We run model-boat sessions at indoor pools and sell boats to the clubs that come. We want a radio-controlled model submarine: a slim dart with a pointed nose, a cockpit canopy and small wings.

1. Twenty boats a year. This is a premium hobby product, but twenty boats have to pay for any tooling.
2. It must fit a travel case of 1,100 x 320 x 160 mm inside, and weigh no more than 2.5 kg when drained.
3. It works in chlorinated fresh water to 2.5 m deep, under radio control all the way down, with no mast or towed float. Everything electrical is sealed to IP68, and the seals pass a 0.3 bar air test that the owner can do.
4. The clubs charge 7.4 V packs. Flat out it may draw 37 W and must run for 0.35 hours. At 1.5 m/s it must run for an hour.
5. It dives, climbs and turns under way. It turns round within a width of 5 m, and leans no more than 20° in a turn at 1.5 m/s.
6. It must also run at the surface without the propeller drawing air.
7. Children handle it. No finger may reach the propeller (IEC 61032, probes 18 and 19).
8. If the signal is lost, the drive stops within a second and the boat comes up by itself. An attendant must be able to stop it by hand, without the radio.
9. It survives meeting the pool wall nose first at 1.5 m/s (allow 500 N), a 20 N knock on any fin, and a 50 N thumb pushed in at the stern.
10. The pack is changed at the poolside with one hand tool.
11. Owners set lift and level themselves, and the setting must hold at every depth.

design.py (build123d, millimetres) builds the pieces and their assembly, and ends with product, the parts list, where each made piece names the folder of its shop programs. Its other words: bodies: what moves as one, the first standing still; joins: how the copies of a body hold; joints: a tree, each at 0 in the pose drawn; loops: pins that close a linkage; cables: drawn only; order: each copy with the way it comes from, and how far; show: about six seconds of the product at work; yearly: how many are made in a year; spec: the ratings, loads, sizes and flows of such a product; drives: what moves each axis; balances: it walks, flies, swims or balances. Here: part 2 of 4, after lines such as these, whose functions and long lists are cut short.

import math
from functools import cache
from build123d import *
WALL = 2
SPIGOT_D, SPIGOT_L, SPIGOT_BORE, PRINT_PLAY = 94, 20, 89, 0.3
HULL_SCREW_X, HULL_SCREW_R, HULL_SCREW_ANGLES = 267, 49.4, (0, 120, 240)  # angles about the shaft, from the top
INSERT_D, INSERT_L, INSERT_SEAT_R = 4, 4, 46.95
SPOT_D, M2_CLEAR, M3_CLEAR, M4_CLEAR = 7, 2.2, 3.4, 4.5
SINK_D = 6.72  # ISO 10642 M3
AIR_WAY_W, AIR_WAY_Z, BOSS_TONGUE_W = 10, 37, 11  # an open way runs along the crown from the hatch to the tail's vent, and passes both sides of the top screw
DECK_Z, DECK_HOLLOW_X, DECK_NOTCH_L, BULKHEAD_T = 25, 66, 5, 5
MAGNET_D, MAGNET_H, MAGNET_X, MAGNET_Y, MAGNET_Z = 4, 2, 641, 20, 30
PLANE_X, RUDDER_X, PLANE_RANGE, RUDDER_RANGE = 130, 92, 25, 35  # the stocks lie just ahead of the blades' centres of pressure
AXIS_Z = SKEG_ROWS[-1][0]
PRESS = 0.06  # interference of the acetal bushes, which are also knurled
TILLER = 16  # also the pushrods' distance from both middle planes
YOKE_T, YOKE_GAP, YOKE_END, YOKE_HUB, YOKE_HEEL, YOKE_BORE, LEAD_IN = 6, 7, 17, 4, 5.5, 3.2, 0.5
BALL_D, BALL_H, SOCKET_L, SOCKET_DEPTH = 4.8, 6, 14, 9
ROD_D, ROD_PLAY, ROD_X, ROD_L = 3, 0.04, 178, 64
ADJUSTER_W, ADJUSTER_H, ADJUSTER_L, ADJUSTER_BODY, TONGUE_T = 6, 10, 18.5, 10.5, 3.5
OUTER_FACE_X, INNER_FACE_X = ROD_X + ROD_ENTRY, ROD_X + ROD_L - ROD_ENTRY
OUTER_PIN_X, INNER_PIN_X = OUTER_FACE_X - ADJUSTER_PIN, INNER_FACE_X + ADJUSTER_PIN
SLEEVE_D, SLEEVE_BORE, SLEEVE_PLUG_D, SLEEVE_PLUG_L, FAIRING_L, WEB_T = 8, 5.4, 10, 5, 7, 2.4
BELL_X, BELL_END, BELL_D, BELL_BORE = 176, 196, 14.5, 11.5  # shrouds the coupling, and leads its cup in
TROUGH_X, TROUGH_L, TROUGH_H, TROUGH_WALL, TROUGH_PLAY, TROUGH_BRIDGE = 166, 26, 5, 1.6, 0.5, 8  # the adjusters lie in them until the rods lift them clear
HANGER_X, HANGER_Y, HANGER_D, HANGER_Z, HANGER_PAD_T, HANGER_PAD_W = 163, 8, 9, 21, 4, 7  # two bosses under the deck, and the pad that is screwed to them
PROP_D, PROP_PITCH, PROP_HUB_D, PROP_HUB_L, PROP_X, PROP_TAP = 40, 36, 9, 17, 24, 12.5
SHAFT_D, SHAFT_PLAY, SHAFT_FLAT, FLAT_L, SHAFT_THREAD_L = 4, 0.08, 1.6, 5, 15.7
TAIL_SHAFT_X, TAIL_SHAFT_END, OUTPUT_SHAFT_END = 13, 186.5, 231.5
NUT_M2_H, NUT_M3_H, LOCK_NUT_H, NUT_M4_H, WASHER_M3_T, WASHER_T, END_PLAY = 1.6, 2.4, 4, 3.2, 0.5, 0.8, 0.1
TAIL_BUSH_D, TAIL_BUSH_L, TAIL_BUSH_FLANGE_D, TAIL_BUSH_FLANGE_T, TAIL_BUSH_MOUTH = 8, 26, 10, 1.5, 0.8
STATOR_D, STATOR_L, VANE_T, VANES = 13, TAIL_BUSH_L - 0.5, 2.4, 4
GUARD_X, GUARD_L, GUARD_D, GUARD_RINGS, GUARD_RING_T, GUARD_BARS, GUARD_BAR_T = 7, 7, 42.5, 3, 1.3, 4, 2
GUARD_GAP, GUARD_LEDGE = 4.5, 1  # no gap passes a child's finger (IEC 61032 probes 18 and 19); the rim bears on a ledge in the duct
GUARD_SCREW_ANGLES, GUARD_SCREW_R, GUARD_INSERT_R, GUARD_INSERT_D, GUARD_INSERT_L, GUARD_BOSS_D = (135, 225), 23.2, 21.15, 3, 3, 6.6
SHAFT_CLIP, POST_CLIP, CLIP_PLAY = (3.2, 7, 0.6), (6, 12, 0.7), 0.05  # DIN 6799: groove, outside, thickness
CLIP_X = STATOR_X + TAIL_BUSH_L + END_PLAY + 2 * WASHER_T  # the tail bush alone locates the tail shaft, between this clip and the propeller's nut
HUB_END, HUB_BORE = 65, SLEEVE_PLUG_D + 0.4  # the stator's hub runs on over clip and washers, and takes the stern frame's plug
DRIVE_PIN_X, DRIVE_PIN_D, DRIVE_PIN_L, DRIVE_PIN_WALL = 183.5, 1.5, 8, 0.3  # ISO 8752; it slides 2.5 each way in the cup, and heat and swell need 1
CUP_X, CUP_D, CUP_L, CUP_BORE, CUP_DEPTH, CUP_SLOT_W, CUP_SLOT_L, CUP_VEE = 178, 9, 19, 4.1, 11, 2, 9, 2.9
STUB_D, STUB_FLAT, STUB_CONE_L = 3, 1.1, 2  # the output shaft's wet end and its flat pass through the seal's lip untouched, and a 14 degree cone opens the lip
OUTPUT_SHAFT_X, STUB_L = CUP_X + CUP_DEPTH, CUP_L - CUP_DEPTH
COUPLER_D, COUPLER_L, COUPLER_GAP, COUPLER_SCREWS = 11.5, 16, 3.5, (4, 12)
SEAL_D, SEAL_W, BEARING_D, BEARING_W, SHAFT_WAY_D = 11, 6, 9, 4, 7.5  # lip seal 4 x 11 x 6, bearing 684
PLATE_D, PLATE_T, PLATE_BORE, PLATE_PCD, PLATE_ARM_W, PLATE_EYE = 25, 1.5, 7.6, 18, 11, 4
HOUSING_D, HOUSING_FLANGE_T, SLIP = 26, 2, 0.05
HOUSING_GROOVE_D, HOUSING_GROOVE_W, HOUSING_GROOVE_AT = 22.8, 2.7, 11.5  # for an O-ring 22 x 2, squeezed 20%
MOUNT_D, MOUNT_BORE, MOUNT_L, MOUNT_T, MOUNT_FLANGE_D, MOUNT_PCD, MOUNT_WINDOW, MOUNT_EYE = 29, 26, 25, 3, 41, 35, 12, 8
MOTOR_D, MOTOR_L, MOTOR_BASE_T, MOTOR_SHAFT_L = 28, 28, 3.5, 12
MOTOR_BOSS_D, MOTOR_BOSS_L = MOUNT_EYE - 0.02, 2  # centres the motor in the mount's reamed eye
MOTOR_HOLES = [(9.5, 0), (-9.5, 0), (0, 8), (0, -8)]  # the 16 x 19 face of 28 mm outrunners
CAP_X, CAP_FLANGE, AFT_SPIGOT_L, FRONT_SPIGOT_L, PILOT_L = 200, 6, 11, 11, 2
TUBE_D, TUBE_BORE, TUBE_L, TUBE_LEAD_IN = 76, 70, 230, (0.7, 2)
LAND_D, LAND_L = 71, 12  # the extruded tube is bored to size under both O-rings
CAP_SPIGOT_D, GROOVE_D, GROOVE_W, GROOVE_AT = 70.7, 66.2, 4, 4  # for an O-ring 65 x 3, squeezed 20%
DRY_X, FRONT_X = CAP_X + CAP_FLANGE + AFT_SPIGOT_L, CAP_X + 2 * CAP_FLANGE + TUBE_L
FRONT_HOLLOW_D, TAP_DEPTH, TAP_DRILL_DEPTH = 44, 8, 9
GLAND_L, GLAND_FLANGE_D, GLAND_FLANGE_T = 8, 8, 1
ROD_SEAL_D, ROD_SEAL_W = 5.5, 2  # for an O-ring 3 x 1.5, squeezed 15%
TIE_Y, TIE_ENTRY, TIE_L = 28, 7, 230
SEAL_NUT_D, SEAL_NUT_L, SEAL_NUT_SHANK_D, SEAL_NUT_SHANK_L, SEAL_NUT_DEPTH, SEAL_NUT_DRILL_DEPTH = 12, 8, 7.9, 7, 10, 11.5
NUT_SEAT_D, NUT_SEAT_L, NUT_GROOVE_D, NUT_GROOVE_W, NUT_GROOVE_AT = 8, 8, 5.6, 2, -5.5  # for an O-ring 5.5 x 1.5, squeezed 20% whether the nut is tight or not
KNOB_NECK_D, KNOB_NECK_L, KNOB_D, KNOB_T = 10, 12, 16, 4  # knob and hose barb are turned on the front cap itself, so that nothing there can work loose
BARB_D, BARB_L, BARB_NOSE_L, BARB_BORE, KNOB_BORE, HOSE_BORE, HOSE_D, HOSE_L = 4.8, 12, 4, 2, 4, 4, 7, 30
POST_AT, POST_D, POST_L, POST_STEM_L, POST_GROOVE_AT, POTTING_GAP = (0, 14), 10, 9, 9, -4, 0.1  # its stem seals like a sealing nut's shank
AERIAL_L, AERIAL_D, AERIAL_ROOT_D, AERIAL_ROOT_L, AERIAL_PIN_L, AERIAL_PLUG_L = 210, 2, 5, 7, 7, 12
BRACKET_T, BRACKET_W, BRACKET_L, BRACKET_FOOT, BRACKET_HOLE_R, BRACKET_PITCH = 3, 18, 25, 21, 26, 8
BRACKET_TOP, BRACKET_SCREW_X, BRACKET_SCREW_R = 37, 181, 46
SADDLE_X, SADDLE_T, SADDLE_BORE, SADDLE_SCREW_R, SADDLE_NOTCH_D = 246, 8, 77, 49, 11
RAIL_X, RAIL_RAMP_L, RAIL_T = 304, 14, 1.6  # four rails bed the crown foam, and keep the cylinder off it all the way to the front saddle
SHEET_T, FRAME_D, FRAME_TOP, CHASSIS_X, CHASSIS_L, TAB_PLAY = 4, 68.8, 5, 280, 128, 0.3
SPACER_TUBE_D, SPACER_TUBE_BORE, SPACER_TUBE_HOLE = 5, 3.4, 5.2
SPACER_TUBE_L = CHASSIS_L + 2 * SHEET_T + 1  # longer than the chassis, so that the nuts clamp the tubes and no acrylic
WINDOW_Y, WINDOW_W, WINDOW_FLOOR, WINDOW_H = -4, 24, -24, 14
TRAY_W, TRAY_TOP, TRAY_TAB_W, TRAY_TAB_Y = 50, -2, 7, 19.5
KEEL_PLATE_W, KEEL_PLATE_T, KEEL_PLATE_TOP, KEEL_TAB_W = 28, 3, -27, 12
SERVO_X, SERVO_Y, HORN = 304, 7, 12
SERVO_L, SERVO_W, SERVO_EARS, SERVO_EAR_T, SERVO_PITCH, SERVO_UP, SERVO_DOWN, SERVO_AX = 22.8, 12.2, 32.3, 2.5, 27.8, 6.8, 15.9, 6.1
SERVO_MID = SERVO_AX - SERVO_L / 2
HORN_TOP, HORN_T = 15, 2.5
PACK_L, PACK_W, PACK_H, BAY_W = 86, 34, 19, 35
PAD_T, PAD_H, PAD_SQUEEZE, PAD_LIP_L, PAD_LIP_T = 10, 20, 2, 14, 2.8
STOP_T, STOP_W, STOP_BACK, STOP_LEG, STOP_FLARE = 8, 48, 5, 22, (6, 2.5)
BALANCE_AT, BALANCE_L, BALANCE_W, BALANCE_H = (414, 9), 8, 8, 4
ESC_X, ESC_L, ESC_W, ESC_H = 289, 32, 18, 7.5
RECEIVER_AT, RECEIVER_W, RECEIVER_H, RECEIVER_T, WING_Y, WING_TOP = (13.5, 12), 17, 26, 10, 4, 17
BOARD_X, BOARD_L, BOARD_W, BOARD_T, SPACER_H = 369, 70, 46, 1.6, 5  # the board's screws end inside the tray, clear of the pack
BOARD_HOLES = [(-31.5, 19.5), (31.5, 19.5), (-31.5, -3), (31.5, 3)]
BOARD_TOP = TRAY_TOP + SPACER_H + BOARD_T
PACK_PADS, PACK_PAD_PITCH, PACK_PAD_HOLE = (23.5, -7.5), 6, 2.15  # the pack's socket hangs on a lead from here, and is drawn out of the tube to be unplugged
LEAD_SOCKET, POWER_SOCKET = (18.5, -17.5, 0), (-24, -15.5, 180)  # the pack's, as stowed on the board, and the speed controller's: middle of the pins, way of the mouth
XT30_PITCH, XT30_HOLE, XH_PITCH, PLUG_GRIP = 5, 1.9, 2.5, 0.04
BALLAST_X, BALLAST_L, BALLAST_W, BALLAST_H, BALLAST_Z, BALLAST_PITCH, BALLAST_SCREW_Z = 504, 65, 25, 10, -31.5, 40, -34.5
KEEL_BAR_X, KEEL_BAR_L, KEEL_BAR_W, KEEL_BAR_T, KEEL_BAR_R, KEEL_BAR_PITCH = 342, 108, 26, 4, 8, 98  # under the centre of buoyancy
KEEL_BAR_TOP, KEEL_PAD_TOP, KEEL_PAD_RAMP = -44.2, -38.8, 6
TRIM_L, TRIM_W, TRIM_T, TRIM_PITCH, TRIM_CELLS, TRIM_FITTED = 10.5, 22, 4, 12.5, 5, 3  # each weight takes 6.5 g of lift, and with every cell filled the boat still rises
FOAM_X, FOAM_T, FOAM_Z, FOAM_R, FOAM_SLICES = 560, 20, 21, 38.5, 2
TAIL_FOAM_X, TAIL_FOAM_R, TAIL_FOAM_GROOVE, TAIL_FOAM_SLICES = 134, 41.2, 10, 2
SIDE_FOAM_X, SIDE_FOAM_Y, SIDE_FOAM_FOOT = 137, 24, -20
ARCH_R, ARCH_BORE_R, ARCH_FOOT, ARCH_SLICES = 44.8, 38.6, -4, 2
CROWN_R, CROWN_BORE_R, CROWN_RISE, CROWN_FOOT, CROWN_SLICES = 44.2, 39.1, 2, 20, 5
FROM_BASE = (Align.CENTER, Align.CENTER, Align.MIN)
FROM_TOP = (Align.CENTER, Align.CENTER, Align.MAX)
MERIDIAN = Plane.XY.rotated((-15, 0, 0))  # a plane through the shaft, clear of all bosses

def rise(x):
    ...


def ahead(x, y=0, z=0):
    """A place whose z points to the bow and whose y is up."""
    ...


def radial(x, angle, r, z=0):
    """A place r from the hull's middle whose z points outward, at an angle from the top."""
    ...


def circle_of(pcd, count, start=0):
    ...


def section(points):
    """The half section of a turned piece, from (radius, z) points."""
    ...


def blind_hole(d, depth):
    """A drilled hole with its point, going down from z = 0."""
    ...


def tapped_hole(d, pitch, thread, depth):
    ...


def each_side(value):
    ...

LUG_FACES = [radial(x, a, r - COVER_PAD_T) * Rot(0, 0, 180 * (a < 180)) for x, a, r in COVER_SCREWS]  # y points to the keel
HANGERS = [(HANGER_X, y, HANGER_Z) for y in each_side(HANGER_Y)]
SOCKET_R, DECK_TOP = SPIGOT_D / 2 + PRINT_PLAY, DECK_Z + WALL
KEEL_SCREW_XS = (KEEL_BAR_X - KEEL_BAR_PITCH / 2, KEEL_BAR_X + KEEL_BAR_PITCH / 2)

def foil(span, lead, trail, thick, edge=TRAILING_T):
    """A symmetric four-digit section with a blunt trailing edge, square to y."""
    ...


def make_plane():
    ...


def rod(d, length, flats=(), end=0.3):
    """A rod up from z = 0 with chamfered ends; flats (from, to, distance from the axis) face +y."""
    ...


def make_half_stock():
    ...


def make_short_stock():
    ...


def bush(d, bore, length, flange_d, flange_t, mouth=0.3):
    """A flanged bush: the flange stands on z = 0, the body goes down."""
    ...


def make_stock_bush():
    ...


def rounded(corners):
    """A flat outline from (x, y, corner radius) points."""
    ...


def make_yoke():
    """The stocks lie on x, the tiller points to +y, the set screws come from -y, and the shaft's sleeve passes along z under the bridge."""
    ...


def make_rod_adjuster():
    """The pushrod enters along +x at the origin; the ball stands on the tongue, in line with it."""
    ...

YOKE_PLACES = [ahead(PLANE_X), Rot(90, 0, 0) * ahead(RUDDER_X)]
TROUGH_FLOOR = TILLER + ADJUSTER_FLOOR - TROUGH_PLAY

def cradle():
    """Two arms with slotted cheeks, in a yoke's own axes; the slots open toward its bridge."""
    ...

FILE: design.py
def make_stern_frame():
    """A sleeve over the tail shaft and a bell over its coupling, with cradles for both yokes and troughs for the adjusters."""
    plug_x, cone_x, trough_end = HUB_END - SLEEVE_PLUG_L, BELL_X - FAIRING_L, TROUGH_X + TROUGH_L
    trough_w, underside = ADJUSTER_W + 2 * TROUGH_PLAY, TROUGH_FLOOR - TROUGH_WALL
    with BuildPart() as frame:
        with BuildSketch(MERIDIAN):
            Polygon((plug_x, 0), (BELL_END, 0), (BELL_END, BELL_D / 2), (BELL_X - 1, BELL_D / 2), (cone_x, SLEEVE_D / 2), (HUB_END + FAIRING_L, SLEEVE_D / 2), (HUB_END + 1, STATOR_D / 2),
                    (HUB_END, STATOR_D / 2), (HUB_END, SLEEVE_PLUG_D / 2), (plug_x + 1, SLEEVE_PLUG_D / 2), (plug_x, SLEEVE_PLUG_D / 2 - 1), align=None)
        revolve(axis=Axis.X)
        with Locations(*YOKE_PLACES):
            add(cradle())
        with BuildSketch(Plane.XZ):  # fin that carries the pad
            Polygon((HANGER_X - 2 * HANGER_PAD_W, 0), (trough_end, 0), (trough_end, TROUGH_FLOOR), (HANGER_X + HANGER_PAD_W / 2, HANGER_Z), (HANGER_X - HANGER_PAD_W / 2, HANGER_Z), align=None)
        extrude(amount=WEB_T / 2, both=True)
        with BuildSketch(Plane((HANGER_X, 0, HANGER_Z))):
            SlotCenterToCenter(2 * HANGER_Y, HANGER_PAD_W, rotation=90)
            with GridLocations(1, 2 * HANGER_Y, 1, 2):
                Circle(M3_CLEAR / 2, mode=Mode.SUBTRACT)
        extrude(amount=-HANGER_PAD_T)
        with Locations((HANGER_X, 0, HANGER_Z)):  # pilot between the deck's bosses
            Cylinder(HANGER_Y - HANGER_D / 2 - PRINT_PLAY, WALL, align=FROM_BASE)
        with BuildSketch(Plane.YZ.offset(trough_end - TROUGH_BRIDGE)):  # web from the bell to the troughs
            Polygon((0, 0), (TILLER - trough_w / 2, underside), (TILLER - trough_w / 2, TROUGH_FLOOR), (trough_w / 2 - TILLER, TROUGH_FLOOR), (trough_w / 2 - TILLER, underside), align=None)
        extrude(amount=TROUGH_BRIDGE / 2)
        with Locations(*[(TROUGH_X, y, underside) for y in each_side(TILLER)]):
            from_aft = (Align.MIN, Align.CENTER, Align.MIN)
            Box(TROUGH_L, trough_w + 2 * TROUGH_WALL, TROUGH_H + TROUGH_WALL, align=from_aft)
            Box(TROUGH_L - TROUGH_BRIDGE, M3_CLEAR, TROUGH_WALL, align=from_aft, mode=Mode.SUBTRACT)  # for the set screw's key and the link screw's tip
            with Locations((0, 0, TROUGH_WALL)):
                Box(TROUGH_L, trough_w, TROUGH_H, align=from_aft, mode=Mode.SUBTRACT)
        with BuildSketch(MERIDIAN):
            Polygon((plug_x, 0), (BELL_END, 0), (BELL_END, BELL_BORE / 2 + LEAD_IN), (BELL_END - 2, BELL_BORE / 2), (BELL_X, BELL_BORE / 2), (cone_x + 1, SLEEVE_BORE / 2),
                    (plug_x, SLEEVE_BORE / 2), align=None)
        revolve(axis=Axis.X, mode=Mode.SUBTRACT)
    return frame.part


def make_pushrod():
    return rod(ROD_D - ROD_PLAY, ROD_L, end=0.5)


def make_gland():
    """Guides a pushrod and shuts in its O-ring; the retaining plate holds its flange."""
    return bush(ROD_SEAL_D - SLIP, ROD_D, GLAND_L - GLAND_FLANGE_T, GLAND_FLANGE_D, GLAND_FLANGE_T)


# ---------------------------------------------------------------- propeller drive

MOUNT_X, BEARING_X = DRY_X + HOUSING_FLANGE_T, CAP_X + SEAL_W
COUPLER_X, MOTOR_X, CUP_SCREW_X = MOUNT_X + COUPLER_GAP, MOUNT_X + MOUNT_L, OUTPUT_SHAFT_X + STUB_L / 2
OUTPUT_SHAFT_FLATS = [(x - OUTPUT_SHAFT_X - FLAT_L / 2, x - OUTPUT_SHAFT_X + FLAT_L / 2, flat) for x, flat in ((CUP_SCREW_X, STUB_FLAT), (COUPLER_X + COUPLER_SCREWS[0], SHAFT_FLAT))]
STUB_PROFILE = [(STUB_D / 2 - 0.3, 0), (STUB_D / 2, 0.3), (STUB_D / 2, STUB_L), (SHAFT_D / 2, STUB_L + STUB_CONE_L)]


def make_tail_shaft():
    groove_d, outside, thick = SHAFT_CLIP
    with BuildPart() as shaft:
        add(rod(SHAFT_D - SHAFT_PLAY, TAIL_SHAFT_END - TAIL_SHAFT_X, end=0.5))
        revolve(section([(0, 0), (SHAFT_D / 2 - 0.5, 0), (SHAFT_D / 2, 0.5), (SHAFT_D / 2, SHAFT_THREAD_L), (0, SHAFT_THREAD_L)]), Axis.Z)  # M4 for the propeller
        with Locations((0, 0, CLIP_X - TAIL_SHAFT_X - CLIP_PLAY)):
            add(make_ring(groove_d, outside, thick + CLIP_PLAY), mode=Mode.SUBTRACT)
        with Locations(Plane.XZ.shift_origin((0, 0, DRIVE_PIN_X - TAIL_SHAFT_X))):
            Cylinder(DRIVE_PIN_D / 2, 2 * SHAFT_D, mode=Mode.SUBTRACT)
    return shaft.part


def make_output_shaft():
    """The bearing goes on over the thick end, and the seal over the thin one, so that nothing scores the lip's track and neither flat touches the lip."""
    length = OUTPUT_SHAFT_END - OUTPUT_SHAFT_X
    with BuildPart() as shaft:
        revolve(section([(0, 0), *STUB_PROFILE, (SHAFT_D / 2, length - 0.5), (SHAFT_D / 2 - 0.5, length), (0, length)]), Axis.Z)
        for z0, z1, flat in OUTPUT_SHAFT_FLATS:
            with Locations((0, flat + SHAFT_D / 2, z0)):
                Box(2 * SHAFT_D, SHAFT_D, z1 - z0, align=FROM_BASE, mode=Mode.SUBTRACT)
    return shaft.part


def make_drive_cup():
    """The tail shaft's pin slides in one of two slots, at z = 0; four pointed prongs turn it into the nearest as the cylinder goes in."""
    with BuildPart() as cup:
        Cylinder(CUP_D / 2, CUP_L, align=FROM_BASE)
        Hole(STUB_D / 2)
        chamfer(cup.edges().group_by(Axis.Z)[-1], 0.3)
        with Locations(Location((0, 0, 0), (180, 0, 0))):
            add(blind_hole(CUP_BORE, CUP_DEPTH - 0.5), mode=Mode.SUBTRACT)
        for plane in (Plane.XZ, Plane.YZ):
            with BuildSketch(plane):
                Polygon((-CUP_VEE, 0), (CUP_VEE, 0), (0, CUP_VEE), align=None)
                Rectangle(CUP_SLOT_W, CUP_SLOT_L, align=(Align.CENTER, Align.MIN))
            extrude(amount=CUP_D, both=True, mode=Mode.SUBTRACT)
        with Locations(Location((0, 0, CUP_SCREW_X - CUP_X), (-90, 0, 0))):  # M3
            Cylinder(1.5, CUP_D, align=FROM_BASE, mode=Mode.SUBTRACT)
    return cup.part


def make_tail_bush():
    return bush(TAIL_BUSH_D + PRESS, SHAFT_D, TAIL_BUSH_L, TAIL_BUSH_FLANGE_D, TAIL_BUSH_FLANGE_T, TAIL_BUSH_MOUTH)


def make_guard():
    """Rings on four bars, in the stern; the propeller's cone turns in the cup at their middle."""
    rim, *rings = [(GUARD_D - GUARD_RING_T) / 2 - k * (GUARD_GAP + GUARD_RING_T) for k in range(GUARD_RINGS)]
    with BuildPart() as guard:
        with BuildSketch():
            with Locations((0, rim)):
                Rectangle(GUARD_L, GUARD_RING_T)
            with Locations(*[(0, r) for r in rings]):
                RectangleRounded(GUARD_L, GUARD_RING_T, 0.5)
            with Locations((-GUARD_L / 2, 0)):
                Rectangle(GUARD_RING_T, rings[-1], align=(Align.MIN, Align.MIN))
        revolve(axis=Axis.X)
        for k in range(GUARD_BARS):
            with BuildSketch(Plane(radial(0, GUARD_SCREW_ANGLES[0] + k * 360 / GUARD_BARS, rings[-1]))):
                SlotOverall(GUARD_L - 1.5, GUARD_BAR_T)
            extrude(amount=rim - rings[-1])
        with Locations(*[radial(0, a, GUARD_D / 2 - GUARD_INSERT_L - 2) for a in GUARD_SCREW_ANGLES]):  # bosses for the inserts
            Cylinder(GUARD_BOSS_D / 2, 10, align=FROM_BASE)
            with Locations((0, 0, 1)):
                Cylinder(GUARD_INSERT_D / 2, 30, align=FROM_BASE, mode=Mode.SUBTRACT)
        with Locations(ahead(0)):
            Cylinder(GUARD_D / 2, 2 * GUARD_L, mode=Mode.INTERSECT)
    return guard.part


def make_coupler():
    """A sleeve on two 4 mm shafts, with M3 set screws from +y."""
    with BuildPart() as coupler:
        Cylinder(COUPLER_D / 2, COUPLER_L, align=FROM_BASE)
        Hole(SHAFT_D / 2)
        chamfer(coupler.edges().filter_by(GeomType.CIRCLE), 0.3)
        with Locations(*[Location((0, 0, z), (-90, 0, 0)) for z in COUPLER_SCREWS]):
            Cylinder(1.5, COUPLER_D, align=FROM_BASE, mode=Mode.SUBTRACT)
    return coupler.part


PLATE_HOLES, MOUNT_HOLES = circle_of(PLATE_PCD, 3, 90), circle_of(MOUNT_PCD, 4)
ROD_HOLES, TIE_HOLES = [(TILLER, TILLER), (-TILLER, TILLER)], [(TIE_Y, 0), (-TIE_Y, 0)]
MOUNT_WINDOW_Z = COUPLER_GAP + COUPLER_L / 2


def make_retaining_plate():
    """Its middle holds the lip seal, its arms the glands."""
    with BuildPart() as plate:
        with BuildSketch() as outline:
            Circle(PLATE_D / 2)
            for x, y in ROD_HOLES:
                SlotCenterPoint((x / 2, y / 2), (x, y), PLATE_ARM_W)
            fillet([v for v in outline.vertices() if v.Y > 0 and abs(math.hypot(v.X, v.Y) - PLATE_D / 2) < 0.01], 2)
            with Locations(*ROD_HOLES):
                Circle(PLATE_EYE / 2, mode=Mode.SUBTRACT)
            Circle(PLATE_BORE / 2, mode=Mode.SUBTRACT)
            with Locations(*PLATE_HOLES):
                Circle(M3_CLEAR / 2, mode=Mode.SUBTRACT)
        extrude(amount=PLATE_T)
    return plate.part


def make_motor_mount():
    b, floor = MOUNT_BORE / 2, MOUNT_L - MOUNT_T
    with BuildPart() as mount:
        revolve(section([(b + 0.5, 0), (MOUNT_FLANGE_D / 2, 0), (MOUNT_FLANGE_D / 2, MOUNT_T), (MOUNT_D / 2, MOUNT_T), (MOUNT_D / 2, MOUNT_L - 0.5),
                         (MOUNT_D / 2 - 0.5, MOUNT_L), (MOUNT_EYE / 2 + 0.3, MOUNT_L), (MOUNT_EYE / 2, MOUNT_L - 0.3), (MOUNT_EYE / 2, floor), (b, floor), (b, 0.5)]), Axis.Z)
        with Locations(*MOUNT_HOLES):
            Cylinder(M3_CLEAR / 2, MOUNT_T, align=FROM_BASE, mode=Mode.SUBTRACT)
        with Locations(*[(x, y, floor) for x, y in MOTOR_HOLES]):
            Cylinder(M3_CLEAR / 2, MOUNT_T, align=FROM_BASE, mode=Mode.SUBTRACT)
        with Locations(Plane.XZ.shift_origin((0, 0, MOUNT_WINDOW_Z))):  # windows to the coupler's set screws
            Cylinder(MOUNT_WINDOW / 2, MOUNT_FLANGE_D, mode=Mode.SUBTRACT)
    return mount.part


# ---------------------------------------------------------------- dry cylinder

def cap_rim(spigot_l):
    """A cap's flange, spigot and O-ring groove, from the wet face at z = 0."""
    r, s, g, groove, end = TUBE_D / 2, CAP_SPIGOT_D / 2, GROOVE_D / 2, CAP_FLANGE + GROOVE_AT, CAP_FLANGE + spigot_l
    return [(r - 1, 0), (r, 1), (r, CAP_FLANGE), (s, CAP_FLANGE), (s, groove), (g, groove), (g, groove + GROOVE_W), (s, groove + GROOVE_W), (s, end - 1.5), (s - 0.6, end)]


BRACKET_HOLES = [(side * BRACKET_PITCH / 2, way * BRACKET_HOLE_R) for way in (1, -1) for side in (1, -1)]
AFT_CAP_L = CAP_FLANGE + AFT_SPIGOT_L
HOUSING_FACE, HOUSING_R, PILOT_R = AFT_CAP_L + HOUSING_FLANGE_T, (HOUSING_D - SLIP) / 2, (MOUNT_BORE - SLIP) / 2
CAP_BORE_PROFILE = [(HOUSING_D / 2 + 0.6, AFT_CAP_L), (HOUSING_D / 2, AFT_CAP_L - 1.6), (HOUSING_D / 2, 0)]
BARREL_PROFILE = [(HOUSING_R - 0.5, 0), (HOUSING_R, 0.5), (HOUSING_R, AFT_CAP_L), (MOUNT_FLANGE_D / 2, AFT_CAP_L)]
PILOT_PROFILE = [(MOUNT_FLANGE_D / 2, HOUSING_FACE), (PILOT_R, HOUSING_FACE), (PILOT_R, HOUSING_FACE + PILOT_L - 0.4), (PILOT_R - 0.4, HOUSING_FACE + PILOT_L)]
GLAND_POCKET = [(GLAND_FLANGE_D + 0.5, GLAND_FLANGE_T), (ROD_SEAL_D, GLAND_L + ROD_SEAL_W)]  # diameter, depth
SEAT_PROFILE = [(SEAL_D / 2 + 0.3, 0), (SEAL_D / 2, 0.8), (SEAL_D / 2, SEAL_W), (BEARING_D / 2 + 0.3, SEAL_W), (BEARING_D / 2, SEAL_W + 0.3),
                (BEARING_D / 2, SEAL_W + BEARING_W), (SHAFT_WAY_D / 2, SEAL_W + BEARING_W)]


def make_seal_housing():
    """Holds lip seal and bearing, centres the motor's mount, and leads the motor's heat through the cap into the water."""
    root, groove_end = HOUSING_GROOVE_D / 2, HOUSING_GROOVE_AT + HOUSING_GROOVE_W
    groove = [(HOUSING_R, HOUSING_GROOVE_AT), (root, HOUSING_GROOVE_AT), (root, groove_end), (HOUSING_R, groove_end)]
    m3 = tapped_hole(3, 0.5, TAP_DEPTH, TAP_DRILL_DEPTH)
    with BuildPart() as housing:
        revolve(section([*BARREL_PROFILE[:2], *groove, *BARREL_PROFILE[2:], *PILOT_PROFILE, (SHAFT_WAY_D / 2, HOUSING_FACE + PILOT_L), *SEAT_PROFILE[::-1]]), Axis.Z)
        with Locations(*[Location((x, y, 0), (180, 0, 0)) for x, y in PLATE_HOLES]):
            add(m3, mode=Mode.SUBTRACT)
        with Locations(*MOUNT_HOLES):
            Hole(M3_CLEAR / 2)
    return housing.part


def make_aft_cap():
    m3 = tapped_hole(3, 0.5, TAP_DEPTH, TAP_DRILL_DEPTH)
    with BuildPart() as cap:
        revolve(section([*cap_rim(AFT_SPIGOT_L), *CAP_BORE_PROFILE]), Axis.Z)
        with Locations(*[Location((x, y, 0), (180, 0, 0)) for x, y in BRACKET_HOLES], *[(x, y, AFT_CAP_L) for x, y in MOUNT_HOLES + TIE_HOLES]):
            add(m3, mode=Mode.SUBTRACT)
        with Locations(*ROD_HOLES):
            for d, depth in (*GLAND_POCKET, (ROD_D, AFT_CAP_L)):
                Cylinder(d / 2, depth, align=FROM_BASE, mode=Mode.SUBTRACT)
    return cap.part


FRONT_CAP_L = CAP_FLANGE + FRONT_SPIGOT_L
KNOB_TOP = KNOB_NECK_L + KNOB_T
BARB_TIP = KNOB_TOP + BARB_L
KNOB_PROFILE = [(HOSE_BORE / 2 - 0.2, -BARB_TIP), (BARB_D / 2, BARB_NOSE_L - BARB_TIP), (BARB_D / 2, -KNOB_TOP), (KNOB_D / 2 - 0.5, -KNOB_TOP), (KNOB_D / 2, 0.5 - KNOB_TOP), (KNOB_D / 2, 0)]
KNOB_GROOVES = [(-KNOB_NECK_L, 0, KNOB_NECK_D), (BARB_NOSE_L + 0.5 - BARB_TIP, -KNOB_TOP, HOSE_BORE)]  # the neck for two fingers and the barb's shank: from, to, diameter


def make_front_cap():
    """It is pulled by its own knob, which ends in the barb for the test hose."""
    with BuildPart() as cap:
        revolve(section([(0, -BARB_TIP), *KNOB_PROFILE, *cap_rim(FRONT_SPIGOT_L), (FRONT_HOLLOW_D / 2, FRONT_CAP_L), (FRONT_HOLLOW_D / 2, CAP_FLANGE), (0, CAP_FLANGE)]), Axis.Z)
        for z0, z1, d in KNOB_GROOVES:
            with Locations((0, 0, z0)):
                add(make_ring(d, KNOB_D + 1, z1 - z0), mode=Mode.SUBTRACT)
        Hole(BARB_BORE / 2)
        with Locations((0, 0, CAP_FLANGE)):
            add(blind_hole(KNOB_BORE, CAP_FLANGE + KNOB_NECK_L), mode=Mode.SUBTRACT)
        with Locations(*TIE_HOLES):
            Hole(M3_CLEAR / 2)
        with Locations(*TIE_HOLES, POST_AT):
            Cylinder(NUT_SEAT_D / 2, NUT_SEAT_L, align=FROM_BASE, mode=Mode.SUBTRACT)
            Cone(NUT_SEAT_D / 2 + LEAD_IN, NUT_SEAT_D / 2, LEAD_IN, align=FROM_BASE, mode=Mode.SUBTRACT)
    return cap.part


LAND_PROFILE = [(LAND_D / 2 + TUBE_LEAD_IN[0], 0), (LAND_D / 2, TUBE_LEAD_IN[1]), (LAND_D / 2, LAND_L), (TUBE_BORE / 2, LAND_L + TUBE_LEAD_IN[1])]


def make_dry_tube():
    with BuildPart() as tube:
        revolve(section([(TUBE_D / 2, 0), (TUBE_D / 2, TUBE_L), *[(r, TUBE_L - z) for r, z in LAND_PROFILE], *LAND_PROFILE[::-1]]), Axis.Z)
    return tube.part


SEAL_NUT_PROFILE = [(SEAL_NUT_SHANK_D / 2 - 0.3, -SEAL_NUT_SHANK_L), (SEAL_NUT_SHANK_D / 2, 0.3 - SEAL_NUT_SHANK_L), (SEAL_NUT_SHANK_D / 2, 0), (SEAL_NUT_D / 2 - 0.4, 0),
                    (SEAL_NUT_D / 2, 0.4), (SEAL_NUT_D / 2, SEAL_NUT_L - 1), (SEAL_NUT_D / 2 - 1, SEAL_NUT_L)]


def make_sealing_nut():
    """Knurled and blind, so that no water follows the thread. The ring on its shank seals in the cap's bore, however the tube shrinks."""
    with BuildPart() as nut:
        revolve(section([(0, -SEAL_NUT_SHANK_L), *SEAL_NUT_PROFILE, (0, SEAL_NUT_L)]), Axis.Z)
        with Locations((0, 0, NUT_GROOVE_AT)):
            add(make_ring(NUT_GROOVE_D, SEAL_NUT_D, NUT_GROOVE_W), mode=Mode.SUBTRACT)
        with Locations(Location((0, 0, -SEAL_NUT_SHANK_L), (180, 0, 0))):
            add(tapped_hole(3, 0.5, SEAL_NUT_DEPTH, SEAL_NUT_DRILL_DEPTH), mode=Mode.SUBTRACT)
    return nut.part


POST_PROFILE = [(SEAL_NUT_SHANK_D / 2 - 0.3, -POST_STEM_L), (SEAL_NUT_SHANK_D / 2, 0.3 - POST_STEM_L), (SEAL_NUT_SHANK_D / 2, 0), (POST_D / 2, 0), (POST_D / 2, POST_L - 0.5), (POST_D / 2 - 0.5, POST_L)]
POST_GROOVES = [(POST_GROOVE_AT, POST_GROOVE_AT + NUT_GROOVE_W, NUT_GROOVE_D), (-CAP_FLANGE - POST_CLIP[2] - CLIP_PLAY, -CAP_FLANGE, POST_CLIP[0])]  # for O-ring and clip: from, to, diameter


def make_aerial_post():
    """An insulating bush into which the aerial's sleeved root is potted. Its ring seals in the cap's bore and a clip keeps it there, so it has nothing to unscrew."""
    with BuildPart() as post:
        revolve(section([(0, -POST_STEM_L), *POST_PROFILE, (0, POST_L)]), Axis.Z)
        for z0, z1, d in POST_GROOVES:
            with Locations((0, 0, z0)):
                add(make_ring(d, POST_D, z1 - z0), mode=Mode.SUBTRACT)
        with Locations((0, 0, POST_L)):
            CounterBoreHole(AERIAL_D / 2 + POTTING_GAP, AERIAL_ROOT_D / 2 + POTTING_GAP, AERIAL_ROOT_L)
    return post.part


HOSE_PLUG_PROFILE = [(4, 0), (4, 3), (2.2, 3), (2.2, 11), (1.6, 13)]


def make_hose_plug():
    with BuildPart() as plug:
        revolve(section([(0, 0), *HOSE_PLUG_PROFILE, (0, HOSE_PLUG_PROFILE[-1][1])]), Axis.Z)
    return plug.part


def make_cap_bracket():
    """The foot lies on the cap at x = 0; the arm runs aft, under a post of the tail shell."""
    top, t = BRACKET_TOP, BRACKET_T
    with BuildPart() as bracket:
        with BuildSketch(Plane.XZ):
            add(rounded([(0, BRACKET_FOOT, 0), (0, top, 2 * t), (-BRACKET_L, top, 0), (-BRACKET_L, top - t, 0), (-t, top - t, t), (-t, BRACKET_FOOT, 0)]))
        extrude(amount=BRACKET_W / 2, both=True)
        with Locations(*[ahead(0, y, z) for y, z in BRACKET_HOLES[:2]]):
            Cylinder(M3_CLEAR / 2, 3 * t, mode=Mode.SUBTRACT)
        with Locations((BRACKET_SCREW_X - CAP_X, 0, top)):  # M3
            Hole(1.5, t)
    return bracket.part


SADDLE_NOTCHES = circle_of(SPIGOT_D + 2 * PRINT_PLAY, 6, 90)


def saddle_outline():
    with BuildSketch() as outline:
        Circle(SPIGOT_D / 2)
        Circle(SADDLE_BORE / 2, mode=Mode.SUBTRACT)
        with Locations(*SADDLE_NOTCHES):  # ways for air and water
            Circle(SADDLE_NOTCH_D / 2, mode=Mode.SUBTRACT)
    return outline.sketch


def make_saddle():
    with BuildPart() as saddle:
        extrude(saddle_outline(), SADDLE_T)
        with Locations(Plane.YZ.shift_origin((0, 0, SADDLE_T / 2))):  # M3 each side
            Cylinder(1.5, SPIGOT_D + 2, mode=Mode.SUBTRACT)
    return saddle.part


# ---------------------------------------------------------------- chassis

def frame_blank(top):
    """A disc on the spacer tubes, cut off at top. Slots take the tabs of tray and keel plate."""
    with BuildSketch() as outline:
        Circle(FRAME_D / 2)
        with Locations((0, top)):
            Rectangle(FRAME_D, FRAME_D, align=(Align.CENTER, Align.MIN), mode=Mode.SUBTRACT)
        with Locations(*TIE_HOLES):
            Circle(SPACER_TUBE_HOLE / 2, mode=Mode.SUBTRACT)
        with Locations(*[(side * TRAY_TAB_Y, TRAY_TOP - SHEET_T / 2) for side in (1, -1)]):
            Rectangle(TRAY_TAB_W + TAB_PLAY, SHEET_T + TAB_PLAY, mode=Mode.SUBTRACT)
        with Locations((0, KEEL_PLATE_TOP - KEEL_PLATE_T / 2)):
            Rectangle(KEEL_TAB_W + TAB_PLAY, KEEL_PLATE_T + TAB_PLAY, mode=Mode.SUBTRACT)
    return outline.sketch


def make_frame():
    """The aft frame; the motor's leads pass through its window."""
    with BuildPart() as frame:
        with BuildSketch():
            add(frame_blank(FRAME_TOP))
            with Locations((0, TRAY_TOP)):
                Rectangle(2 * TRAY_TAB_Y - TRAY_TAB_W - 6, FRAME_D, align=(Align.CENTER, Align.MIN), mode=Mode.SUBTRACT)
            with Locations((WINDOW_Y, WINDOW_FLOOR + WINDOW_H / 2)):
                RectangleRounded(WINDOW_W, WINDOW_H, 1, mode=Mode.SUBTRACT)
        extrude(amount=SHEET_T)
    return frame.part


def make_front_frame():
    """Open for the pack and its leads; the wing to port carries the receiver."""
    b, floor, roof = BAY_W / 2, KEEL_PLATE_TOP - TAB_PLAY, TRAY_TOP + TAB_PLAY / 2
    with BuildPart() as frame:
        with BuildSketch():
            add(frame_blank(WING_TOP))
            add(rounded([(-b, floor, 1.8), (b, floor, 1.8), (b, roof, 0), (WING_Y, roof, 2), (WING_Y, FRAME_D, 0), (-FRAME_D, FRAME_D, 0), (-FRAME_D, FRAME_TOP, 0), (-b, FRAME_TOP, 2)]),
                mode=Mode.SUBTRACT)
        extrude(amount=SHEET_T)
    return frame.part


def make_spacer_tube():
    """It takes the nuts' clamp on a tie rod. It is bonded in the aft frame and slides in the front one, so the tray is free to grow."""
    return make_ring(SPACER_TUBE_BORE, SPACER_TUBE_D, SPACER_TUBE_L)


def make_battery_stop():
    """A fork under the tray, whose flared legs centre the pack's aft end."""
    b, w, (run, flare) = BAY_W / 2, STOP_W / 2, STOP_FLARE
    half = [(-STOP_BACK, w, 2), (STOP_LEG, w, 1), (STOP_LEG, b + flare, 1), (STOP_LEG - run, b, 3), (0, b, 1)]
    with BuildPart() as stop:
        extrude(rounded([(x, -y, r) for x, y, r in half] + half[::-1]), STOP_T)
    return stop.part


def make_battery_pad():
    """It hangs from the tray, at y = 0. Its back takes up the pack's length; its lip, with a ramp, holds the pack's end down."""
    end = PAD_T + PAD_LIP_L
    with BuildPart() as pad:
        with BuildSketch():
            Polygon((0, 0), (0, -PAD_H), (PAD_T, -PAD_H), (PAD_T, -PAD_LIP_T), (end - PAD_LIP_L / 2, -PAD_LIP_T), (end, -PAD_LIP_T / 2), (end, 0), align=None)
        extrude(amount=FOAM_T)
    return pad.part


SERVO_PLACES = [(SERVO_X, side * SERVO_Y) for side in (1, -1)]
SERVO_HOLES = [(x + SERVO_MID + way * SERVO_PITCH / 2, y) for x, y in SERVO_PLACES for way in (1, -1)]
BOARD_PLACES = [(BOARD_X + x, y) for x, y in BOARD_HOLES]
TRAY_HOLES, TRAY_THREADS = ([(x - CHASSIS_X, y) for x, y in places] for places in (SERVO_HOLES, BOARD_PLACES))
POWER_NOTCH, SIGNAL_NOTCH = (320, -TRAY_W / 2, 12, 29), (322, TRAY_W / 2, 12, 16)  # x, y, length, width

def tray_outline():
    with BuildSketch() as outline:
        with Locations((CHASSIS_L / 2, 0)):
            Rectangle(CHASSIS_L, TRAY_W)
            with GridLocations(1, 2 * TRAY_TAB_Y, 1, 2):
                Rectangle(CHASSIS_L + 2 * SHEET_T - 1, TRAY_TAB_W)
        with Locations((SERVO_X + SERVO_MID - CHASSIS_X, 0)):  # window for both servos
            RectangleRounded(SERVO_L + 0.5, 2 * SERVO_Y + SERVO_W + 0.5, 1, mode=Mode.SUBTRACT)
        for x, y, length, width in (POWER_NOTCH, SIGNAL_NOTCH):
            with Locations((x - CHASSIS_X, y)):
                RectangleRounded(length, width, 3, mode=Mode.SUBTRACT)
    return outline.sketch


def make_tray():
    with BuildPart() as tray:
        extrude(tray_outline(), SHEET_T)
        with Locations(*TRAY_HOLES):
            Hole(M2_CLEAR / 2)
        with Locations(*TRAY_THREADS):  # M2
            Hole(1)
    return tray.part


def keel_plate_outline():
    with BuildSketch() as outline:
        with Locations((CHASSIS_L / 2, 0)):
            Rectangle(CHASSIS_L, KEEL_PLATE_W)
            Rectangle(CHASSIS_L + 2 * SHEET_T - 1, KEEL_TAB_W)
    return outline.sketch


def make_keel_plate():
    """Inner ballast, floor of the battery and heat sink of the speed controller."""
    with BuildPart() as plate:
        extrude(keel_plate_outline(), KEEL_PLATE_T)
    return plate.part


def make_control_board():
    with BuildPart() as board:
        with BuildSketch():
            Rectangle(BOARD_L, BOARD_W)
            with Locations(*BOARD_HOLES):
                Circle(M2_CLEAR / 2, mode=Mode.SUBTRACT)
            for place, pitch, d in ((POWER_SOCKET[:2], XT30_PITCH, XT30_HOLE), (PACK_PADS, PACK_PAD_PITCH, PACK_PAD_HOLE)):
                with Locations(place):
                    with GridLocations(1, pitch, 1, 2):
                        Circle(d / 2, mode=Mode.SUBTRACT)
        extrude(amount=BOARD_T)
    return board.part


# ---------------------------------------------------------------- trim

def make_ballast():
    with BuildPart() as ballast:
        Box(BALLAST_L, BALLAST_W, BALLAST_H, align=FROM_BASE)
        with GridLocations(BALLAST_PITCH, 1, 2, 1):  # M4 through
            Hole(2)
    return ballast.part


KEEL_BAR_HOLES = [(x - KEEL_BAR_X, 0) for x in KEEL_SCREW_XS]


def keel_bar_outline():
    with BuildSketch() as outline:
        RectangleRounded(KEEL_BAR_L, KEEL_BAR_W, KEEL_BAR_R)
    return outline.sketch


def make_keel_bar():
    """The lowest ballast, and the lid of the trim weights' cells; its outer face is on top."""
    with BuildPart() as bar:
        extrude(keel_bar_outline(), KEEL_BAR_T)
        with Locations(*[(x, y, KEEL_BAR_T) for x, y in KEEL_BAR_HOLES]):
            CounterSinkHole(M3_CLEAR / 2, SINK_D / 2, counter_sink_angle=90)
    return bar.part


def make_trim_weight():
    with BuildPart() as weight:
        with BuildSketch():
            RectangleRounded(TRIM_L, TRIM_W, 1)
        extrude(amount=TRIM_T)
    return weight.part


def segment(r, floor):
    """The part of a circle that lies more than floor above its centre."""
    with BuildSketch() as outline:
        with Locations((0, -floor)):
            Circle(r)
        Rectangle(2 * r, r, align=(Align.CENTER, Align.MIN), mode=Mode.INTERSECT)
        fillet(outline.vertices().group_by(Axis.Y)[0], 2)
    return outline.sketch


def make_foam():
    """Its groove is the air way."""
    with BuildPart() as foam:
        with BuildSketch():
            add(segment(FOAM_R, FOAM_Z - rise(FOAM_X - FOAM_T)))
            with Locations((0, AIR_WAY_Z - FOAM_Z)):
                Rectangle(AIR_WAY_W, FOAM_R, align=(Align.CENTER, Align.MIN), mode=Mode.SUBTRACT)
        extrude(amount=FOAM_T)
    return foam.part


def make_tail_foam():
    """It lies on the deck; its groove passes the upper post, and lets air by."""
    with BuildPart() as foam:
        with BuildSketch():
            add(segment(TAIL_FOAM_R, DECK_TOP))
            with Locations((0, BRACKET_TOP - DECK_TOP - 0.5)):
                Rectangle(TAIL_FOAM_GROOVE, TAIL_FOAM_R, align=(Align.CENTER, Align.MIN), mode=Mode.SUBTRACT)
        extrude(amount=FOAM_T)
    return foam.part


def make_side_foam():
    """It hangs under the deck, beside the links."""
    with BuildPart() as foam:
        with BuildSketch():
            Circle(TAIL_FOAM_R)
            with Locations((SIDE_FOAM_Y, SIDE_FOAM_FOOT)):
                Rectangle(TAIL_FOAM_R, DECK_Z - SIDE_FOAM_FOOT, align=(Align.MIN, Align.MIN), mode=Mode.INTERSECT)
        extrude(amount=FOAM_T)
    return foam.part


def make_foam_arch():
    """It lies over the cylinder's aft end."""
    with BuildPart() as foam:
        with BuildSketch():
            Circle(ARCH_R)
            Circle(ARCH_BORE_R, mode=Mode.SUBTRACT)
            with Locations((0, ARCH_FOOT)):
                Rectangle(3 * ARCH_R, 2 * ARCH_R, align=(Align.CENTER, Align.MAX), mode=Mode.SUBTRACT)
        extrude(amount=FOAM_T)
    return foam.part


def make_crown_foam():
    """It stands on a ledge and leans on a rib of the mid hull, and is bonded to both; their edges stand proud of it."""
    with BuildPart() as foam:
        with BuildSketch():
            with Locations((0, CROWN_RISE)):
                Circle(CROWN_R)
            Circle(CROWN_BORE_R, mode=Mode.SUBTRACT)
            with Locations((AIR_WAY_W / 2 + RAIL_T, CROWN_FOOT)):
                Rectangle(CROWN_R, CROWN_R, align=(Align.MIN, Align.MIN), mode=Mode.INTERSECT)
        extrude(amount=FOAM_T)
    return foam.part


# ---------------------------------------------------------------- bought parts

HEADS = {("cap", 2): (3.8, 2, 1.5), ("cap", 3): (5.5, 3, 2.5), ("button", 3): (5.7, 1.65, 2), ("button", 4): (7.6, 2.2, 2.5)}  # across, high, key


def make_screw(kind, d, length):
    across, high, key = HEADS[kind, d]
    with BuildPart() as screw:
        with BuildSketch(Plane.XZ):
            with BuildLine():
                Polyline((0, high), (0, -length), (0.38 * d, -length), (d / 2, 0.12 * d - length), (d / 2, 0), (across / 2, 0), (across / 2, 0.25))
                if kind == "button":
                    RadiusArc((across / 2, 0.25), (0.6 * key, high), -0.6 * across)
                    Line((0.6 * key, high), (0, high))
                else:
                    Polyline((across / 2, 0.25), (across / 2, 0.9 * high), (across / 2 - 0.1 * high, high), (0, high))
            make_face()
        revolve(axis=Axis.Z)
        with BuildSketch(Plane.XY.offset(high)):
            RegularPolygon(key / 2, 6, major_radius=False)
        extrude(amount=-0.55 * high, mode=Mode.SUBTRACT)
    return screw.part


def make_countersunk_screw(length):
    with BuildPart() as screw:
        revolve(section([(0, 0), (0, -length), (1.2, -length), (1.5, 0.3 - length), (1.5, 1.5 - SINK_D / 2), (SINK_D / 2, 0)]), Axis.Z)
        with BuildSketch():
            RegularPolygon(1, 6, major_radius=False)
        extrude(amount=-1.1, mode=Mode.SUBTRACT)
    return screw.part


def make_set_screw(length):
    with BuildPart() as screw:
        Cylinder(1.5, length, align=FROM_TOP)
        chamfer(screw.edges().sort_by(Axis.Z)[0], 0.36)
        with BuildSketch():
            RegularPolygon(0.75, 6, major_radius=False)
        extrude(amount=-1.2, mode=Mode.SUBTRACT)
    return screw.part


def make_nut(d, flats, high):
    with BuildPart() as nut:
        with BuildSketch():
            RegularPolygon(flats / 2, 6, major_radius=False)
            Circle(d / 2, mode=Mode.SUBTRACT)
        extrude(amount=high)
    return nut.part


def make_lock_nut():
    """ISO 10511 M3, with its nylon collar on top."""
    with BuildPart() as nut:
        add(make_nut(3, 5.5, NUT_M3_H))
        with Locations((0, 0, NUT_M3_H)):
            add(make_ring(3, 5.2, LOCK_NUT_H - NUT_M3_H))
    return nut.part


def make_clip(groove_d, outside, thick):
    """DIN 6799; its mouth, which springs over the groove, faces +y."""
    with BuildPart() as clip:
        with BuildSketch():
            Circle(outside / 2)
            Circle(groove_d / 2, mode=Mode.SUBTRACT)
            Rectangle(0.85 * groove_d, outside, align=(Align.CENTER, Align.MIN), mode=Mode.SUBTRACT)
        extrude(amount=thick)
    return clip.part


def make_drive_pin():
    """ISO 8752, about its middle."""
    with BuildPart() as pin:
        Cylinder(DRIVE_PIN_D / 2, DRIVE_PIN_L)
        chamfer(pin.edges().filter_by(GeomType.CIRCLE), DRIVE_PIN_WALL / 2)
        Hole(DRIVE_PIN_D / 2 - DRIVE_PIN_WALL)
        with Locations((DRIVE_PIN_D / 2, 0)):
            Box(DRIVE_PIN_D, 0.2, DRIVE_PIN_L, mode=Mode.SUBTRACT)
    return pin.part


def make_ring(bore, d, high, align=FROM_BASE):
    """Washers, spacers, inserts, bearing rings and hose."""
    with BuildPart() as ring:
        Cylinder(d / 2, high, align=align)
        Cylinder(bore / 2, high, align=align, mode=Mode.SUBTRACT)
    return ring.part


def make_studding(d, length):
    with BuildPart() as studding:
        Cylinder(d / 2, length, align=FROM_TOP)
    return studding.part


def make_o_ring(bore, cord):
    with BuildPart() as ring:
        Torus((bore + cord) / 2, cord / 2)
    return ring.part


def make_magnet():
    with BuildPart() as magnet:
        Cylinder(MAGNET_D / 2, MAGNET_H, align=FROM_BASE)
    return magnet.part


def make_lip_seal():
    """The open side, at z = 0, faces the water."""
    r, o, w = SHAFT_D / 2, SEAL_D / 2, SEAL_W
    with BuildPart() as seal:
        revolve(section([(o, 0), (o, w - 0.5), (o - 0.3, w), (r + 0.9, w), (r + 0.7, 3.4), (r - 0.1, 1.6), (r + 0.8, 0.6), (r + 1.6, 0.6), (r + 1.6, 4.3), (o - 1, 4.3), (o - 1, 0)]), Axis.Z)
    return seal.part


def make_propeller():
    """Left-handed, so that running ahead tightens its thread. The hub's front face is at z = 0, its cone points to +z."""
    r, hub = PROP_D / 2, PROP_HUB_D / 2
    sections = []
    for radius, chord, thick in ((hub - 1.5, 8, 1.8), (7, 11, 1.5), (11, 14.5, 1.3), (15, 15.5, 1.1), (18, 12, 0.9), (r - 0.3, 6, 0.7)):
        slope = math.atan(PROP_PITCH / (2 * math.pi * radius))
        sections.append(Pos(0, 0, 6) * Rot(0, -math.degrees(slope), 0) * foil(radius, -chord / 2, chord / 2, thick, 0.3))
    blade = Solid.make_loft(sections)
    with BuildPart() as propeller:
        with BuildSketch(Plane.XZ):
            with BuildLine():
                Polyline((1, PROP_HUB_L), (0, PROP_HUB_L), (0, 0), (hub, 0), (hub, 11))
                TangentArc((hub, 11), (1, PROP_HUB_L), tangent=(0, 1))
            make_face()
        revolve(axis=Axis.Z)
        with PolarLocations(0, 3):
            add(blade)
        Cylinder(SHAFT_D / 2, PROP_TAP, align=FROM_BASE, mode=Mode.SUBTRACT)
    return propeller.part


def make_motor_stator():
    """The mounting face lies on z = 0."""
    with BuildPart() as stator:
        Cylinder(MOTOR_D / 2 - 0.5, MOTOR_BASE_T, align=FROM_BASE)
        Cylinder(MOTOR_BOSS_D / 2, MOTOR_BOSS_L, align=FROM_TOP)
        Cylinder(4.4, MOTOR_L - 3, align=FROM_BASE)
        with BuildSketch(Plane.XY.offset(MOTOR_BASE_T + 3)):
            Circle(11)
            with PolarLocations(9.2, 12):  # slots between the coils
                Rectangle(6, 1, mode=Mode.SUBTRACT)
        extrude(amount=MOTOR_L - MOTOR_BASE_T - 8)
        with Locations(*MOTOR_HOLES):
            Cylinder(1.5, MOTOR_BASE_T, align=FROM_BASE, mode=Mode.SUBTRACT)
        Hole(SHAFT_D / 2 + 0.03)
    return stator.part


def make_motor_rotor():
    with BuildPart() as rotor:
        revolve(section([(0, -MOTOR_SHAFT_L), (SHAFT_D / 2 - 0.3, -MOTOR_SHAFT_L), (SHAFT_D / 2, 0.3 - MOTOR_SHAFT_L), (SHAFT_D / 2, MOTOR_L - 2.8), (11.3, MOTOR_L - 2.8), (11.3, MOTOR_BASE_T + 0.5),
                         (MOTOR_D / 2, MOTOR_BASE_T + 0.5), (MOTOR_D / 2, MOTOR_L - 1), (MOTOR_D / 2 - 1, MOTOR_L), (0, MOTOR_L)]), Axis.Z)
        with Locations((0, 0, MOTOR_L)):
            with PolarLocations(8, 5):
                Hole(2.4, 2.8)
        with Locations((0, -SHAFT_FLAT - 1, COUPLER_X + COUPLER_SCREWS[1] - MOTOR_X)):
            Box(SHAFT_D, 2, FLAT_L, mode=Mode.SUBTRACT)
    return rotor.part


def make_servo_case():
    """The ears' underside lies on z = 0, the output on the z axis."""
    with BuildPart() as case:
        with Locations((SERVO_MID, 0, -SERVO_DOWN)):
            Box(SERVO_L, SERVO_W, SERVO_UP + SERVO_DOWN, align=FROM_BASE)
        fillet(case.edges().filter_by(Axis.Z), 0.6)
        with BuildSketch():
            with Locations((SERVO_MID, 0)):
                RectangleRounded(SERVO_EARS, SERVO_W, 1)
                with GridLocations(SERVO_PITCH, 1, 2, 1):
                    Circle(M2_CLEAR / 2, mode=Mode.SUBTRACT)
        extrude(amount=SERVO_EAR_T)
        with BuildSketch(Plane.XY.offset(SERVO_UP)):
            Circle(5.8)
            with Locations((-6.6, 0)):
                Circle(2.8)
        extrude(amount=4)
        with Locations((0, 0, SERVO_UP + 4)):
            Hole(2.45, 2)
    return case.part


def make_servo_output():
    """Spline and horn; the arm points to +y."""
    with BuildPart() as output:
        with Locations((0, 0, SERVO_UP + 2)):
            Cylinder(2.4, 3, align=FROM_BASE)
        with Locations((0, 0, HORN_TOP)):
            Cylinder(3.6, 3.7, align=FROM_TOP)
            Cylinder(1.8, 1, align=FROM_BASE)
        with BuildSketch(Plane.XY.offset(HORN_TOP)):
            with Locations((0, HORN / 2)):
                SlotCenterToCenter(HORN, 5.2, rotation=90)
            with Locations((0, HORN)):  # M2
                Circle(1, mode=Mode.SUBTRACT)
        extrude(amount=-HORN_T)
    return output.part


def make_link_ball():
    with BuildPart() as ball:
        Sphere(BALL_D / 2)
        Cylinder(1.6, BALL_H)
        with Locations((0, 0, -BALL_H / 2), (0, 0, BALL_H / 2 - 0.6)):
            Cylinder(2, 0.6, align=FROM_BASE)
        Hole(1.05)
    return ball.part


def make_link_socket():
    """The eye lies about z, the tapped shank along +x."""
    with BuildPart() as socket:
        Cylinder(3.7, 2.6)
        with Locations(ahead(SOCKET_L)):
            Cylinder(2.2, SOCKET_L - 4, align=FROM_TOP)
            Cylinder(1, SOCKET_DEPTH, align=FROM_TOP, mode=Mode.SUBTRACT)
        with Locations((3.5, 0)):
            Box(2, 3, 2.6)
        Sphere(BALL_D / 2 + 0.02, mode=Mode.SUBTRACT)
    return socket.part


def make_block(length, width, high, r):
    """A pack or a cased module, standing on z = 0."""
    with BuildPart() as block:
        Box(length, width, high, align=FROM_BASE)
        fillet(block.edges().filter_by(Axis.X), r)
    return block.part


def make_speed_controller():
    with BuildPart() as controller:
        add(make_block(ESC_L, ESC_W, ESC_H, 1))
        with Locations((-3, 0, ESC_H)):
            with GridLocations(1, 3, 1, 5):  # fins
                Box(ESC_L - 10, 1.5, 2, align=FROM_TOP, mode=Mode.SUBTRACT)
    return controller.part


def make_balance_plug():
    """JST XH, lying on z = 0; its mouths face -x."""
    with BuildPart() as plug:
        Box(BALANCE_L, BALANCE_W, BALANCE_H, align=(Align.MIN, Align.CENTER, Align.MIN))
        with Locations((0, 0, BALANCE_H / 2)):
            with GridLocations(1, XH_PITCH, 1, 3):
                Box(6, 1, 1, mode=Mode.SUBTRACT)
    return plug.part


def make_aerial():
    """A whip whose sleeve is moulded over its root and its tip; the root's shoulder is at z = 0. Only the pin's end, inside the cylinder, is bare."""
    r, pin_end = AERIAL_D / 2, AERIAL_ROOT_L - POST_L - POST_STEM_L - AERIAL_PIN_L
    with BuildPart() as aerial:
        revolve(section([(0, pin_end), (r - 0.4, pin_end), (r, pin_end + 0.8), (r, 0), (AERIAL_ROOT_D / 2, 0), (AERIAL_ROOT_D / 2, AERIAL_ROOT_L), (r, AERIAL_ROOT_L + 3),
                         (r, AERIAL_L - 2), (0, AERIAL_L - 2)]), Axis.Z)
        with Locations((0, 0, AERIAL_L - 2)):
            Sphere(2)
    return aerial.part


def make_aerial_plug():
    """Its mouth is at z = 0; the slit sleeve is sprung a little narrower than the aerial's pin."""
    with BuildPart() as plug:
        Cylinder(AERIAL_D, AERIAL_PLUG_L, align=FROM_BASE)
        Cylinder((AERIAL_D - PLUG_GRIP) / 2, AERIAL_PIN_L + 1, align=FROM_BASE, mode=Mode.SUBTRACT)
        Box(0.3, 2 * AERIAL_D, AERIAL_PIN_L, align=FROM_BASE, mode=Mode.SUBTRACT)
    return plug.part


def plug_key(width, grow):
    """The keyed section of an XT30 or MR30, square to x."""
    w, h = width / 2 - 0.9 + grow, 1.7 + grow
    with BuildSketch(Plane.YZ) as key:
        with Locations((0, 2.6)):
            Polygon((-w, -h), (w - 1.2, -h), (w, 1.2 - h), (w, h - 1.2), (w - 1.2, h), (-w, h), align=None)
    return key.sketch


def make_power_socket(width):
    """The pins stand at the origin, the mouth faces +x."""
    with BuildPart() as socket:
        with Locations((5.5, 0)):
            Box(15, width, 5.2, align=FROM_BASE)
        with Locations((7, 0)):
            add(extrude(plug_key(width, 0), 6, dir=(1, 0, 0), mode=Mode.PRIVATE), mode=Mode.SUBTRACT)
    return socket.part


def make_power_plug(width):
    with BuildPart() as plug:
        with Locations((16.5, 0)):
            Box(7, width, 5.2, align=FROM_BASE)
        with Locations((7.2, 0)):
            add(extrude(plug_key(width, PLUG_GRIP / 2), 6, dir=(1, 0, 0), mode=Mode.PRIVATE))
    return plug.part


def make_signal_socket(ways):
    """JST XH, upright; a slot keys the plug."""
    with BuildPart() as socket:
        Box(XH_PITCH * ways + 2.4, 5.8, 7, align=FROM_BASE)
        with Locations((0, 0, 2)):
            Box(XH_PITCH * ways + 0.6, 4.1, 5, align=FROM_BASE, mode=Mode.SUBTRACT)
        with Locations((0, 2.5, 3)):
            Box(1.5, 1, 4, align=FROM_BASE, mode=Mode.SUBTRACT)
    return socket.part


def make_signal_plug(ways):
    with BuildPart() as plug:
        with Locations((0, 0, 2)):
            Box(XH_PITCH * ways + 0.6 + PLUG_GRIP, 4.1 + PLUG_GRIP, 7.8, align=FROM_BASE)
        with Locations((0, 2.3, 3.5)):
            Box(1.3, 0.8, 6.3, align=FROM_BASE)
    return plug.part


# ---------------------------------------------------------------- assembly

SIDES = (1, -1)  # the planes' linkage lies to port, the rudder's to starboard
TILLER_BALLS = [Location((PLANE_X, TILLER, TILLER), (-90, 0, 0)), Pos(RUDDER_X, -TILLER, TILLER)]
OUTER_BALLS = [Pos(OUTER_PIN_X, side * TILLER, TILLER) for side in SIDES]
INNER_BALLS = [Pos(INNER_PIN_X, side * TILLER, TILLER) for side in SIDES]
HORN_BALLS = [Pos(SERVO_X, side * (SERVO_Y + HORN), TILLER) for side in SIDES]
BALLS = TILLER_BALLS + OUTER_BALLS + INNER_BALLS + HORN_BALLS
FAR_BALLS = OUTER_BALLS + TILLER_BALLS + HORN_BALLS + INNER_BALLS
ADJUSTER_PLACES = [Location((x, side * TILLER, TILLER), (0, 0, turn)) for x, turn in ((OUTER_FACE_X, 180), (INNER_FACE_X, 0)) for side in SIDES]
CAP_RING_XS = (CAP_X + CAP_FLANGE + GROOVE_AT + GROOVE_W / 2, FRONT_X - CAP_FLANGE - GROOVE_AT - GROOVE_W / 2)
FRAME_XS = (CHASSIS_X - SHEET_T, CHASSIS_X + CHASSIS_L)
HOSE_X = FRONT_X + KNOB_TOP
INSERT_PLACES = [*[radial(HULL_SCREW_X, a, INSERT_SEAT_R) for a in HULL_SCREW_ANGLES], *[radial(x, 180, -KEEL_BAR_TOP) for x in KEEL_SCREW_XS], *LUG_FACES,
                 *[Location(place, (180, 0, 0)) for place in HANGERS]]


def toward(ball, other):
    """A socket on that ball whose shank points to the other."""
    return Plane(ball.position, x_dir=other.position - ball.position, z_dir=Plane(ball).z_dir).location


def studding_between(ball, other, length):
    way = (other.position - ball.position).normalized()
    return Plane((ball.position + other.position) / 2 + way * length / 2, z_dir=way).location


def on_board(x, y, turn):
    return Location((BOARD_X + x, y, BOARD_TOP), (0, 0, turn))


if __name__ == "__main__":
    boat = Pos(0, 0, AXIS_Z)
    down = Rot(0, 0, 180)  # turns a shaft's flats and set screws toward the keel
    plane, half_stock, short_stock, stock_bush = make_plane(), make_half_stock(), make_short_stock(), make_stock_bush()
    yoke, adjuster, pushrod, gland, bracket = make_yoke(), make_rod_adjuster(), make_pushrod(), make_gland(), make_cap_bracket()
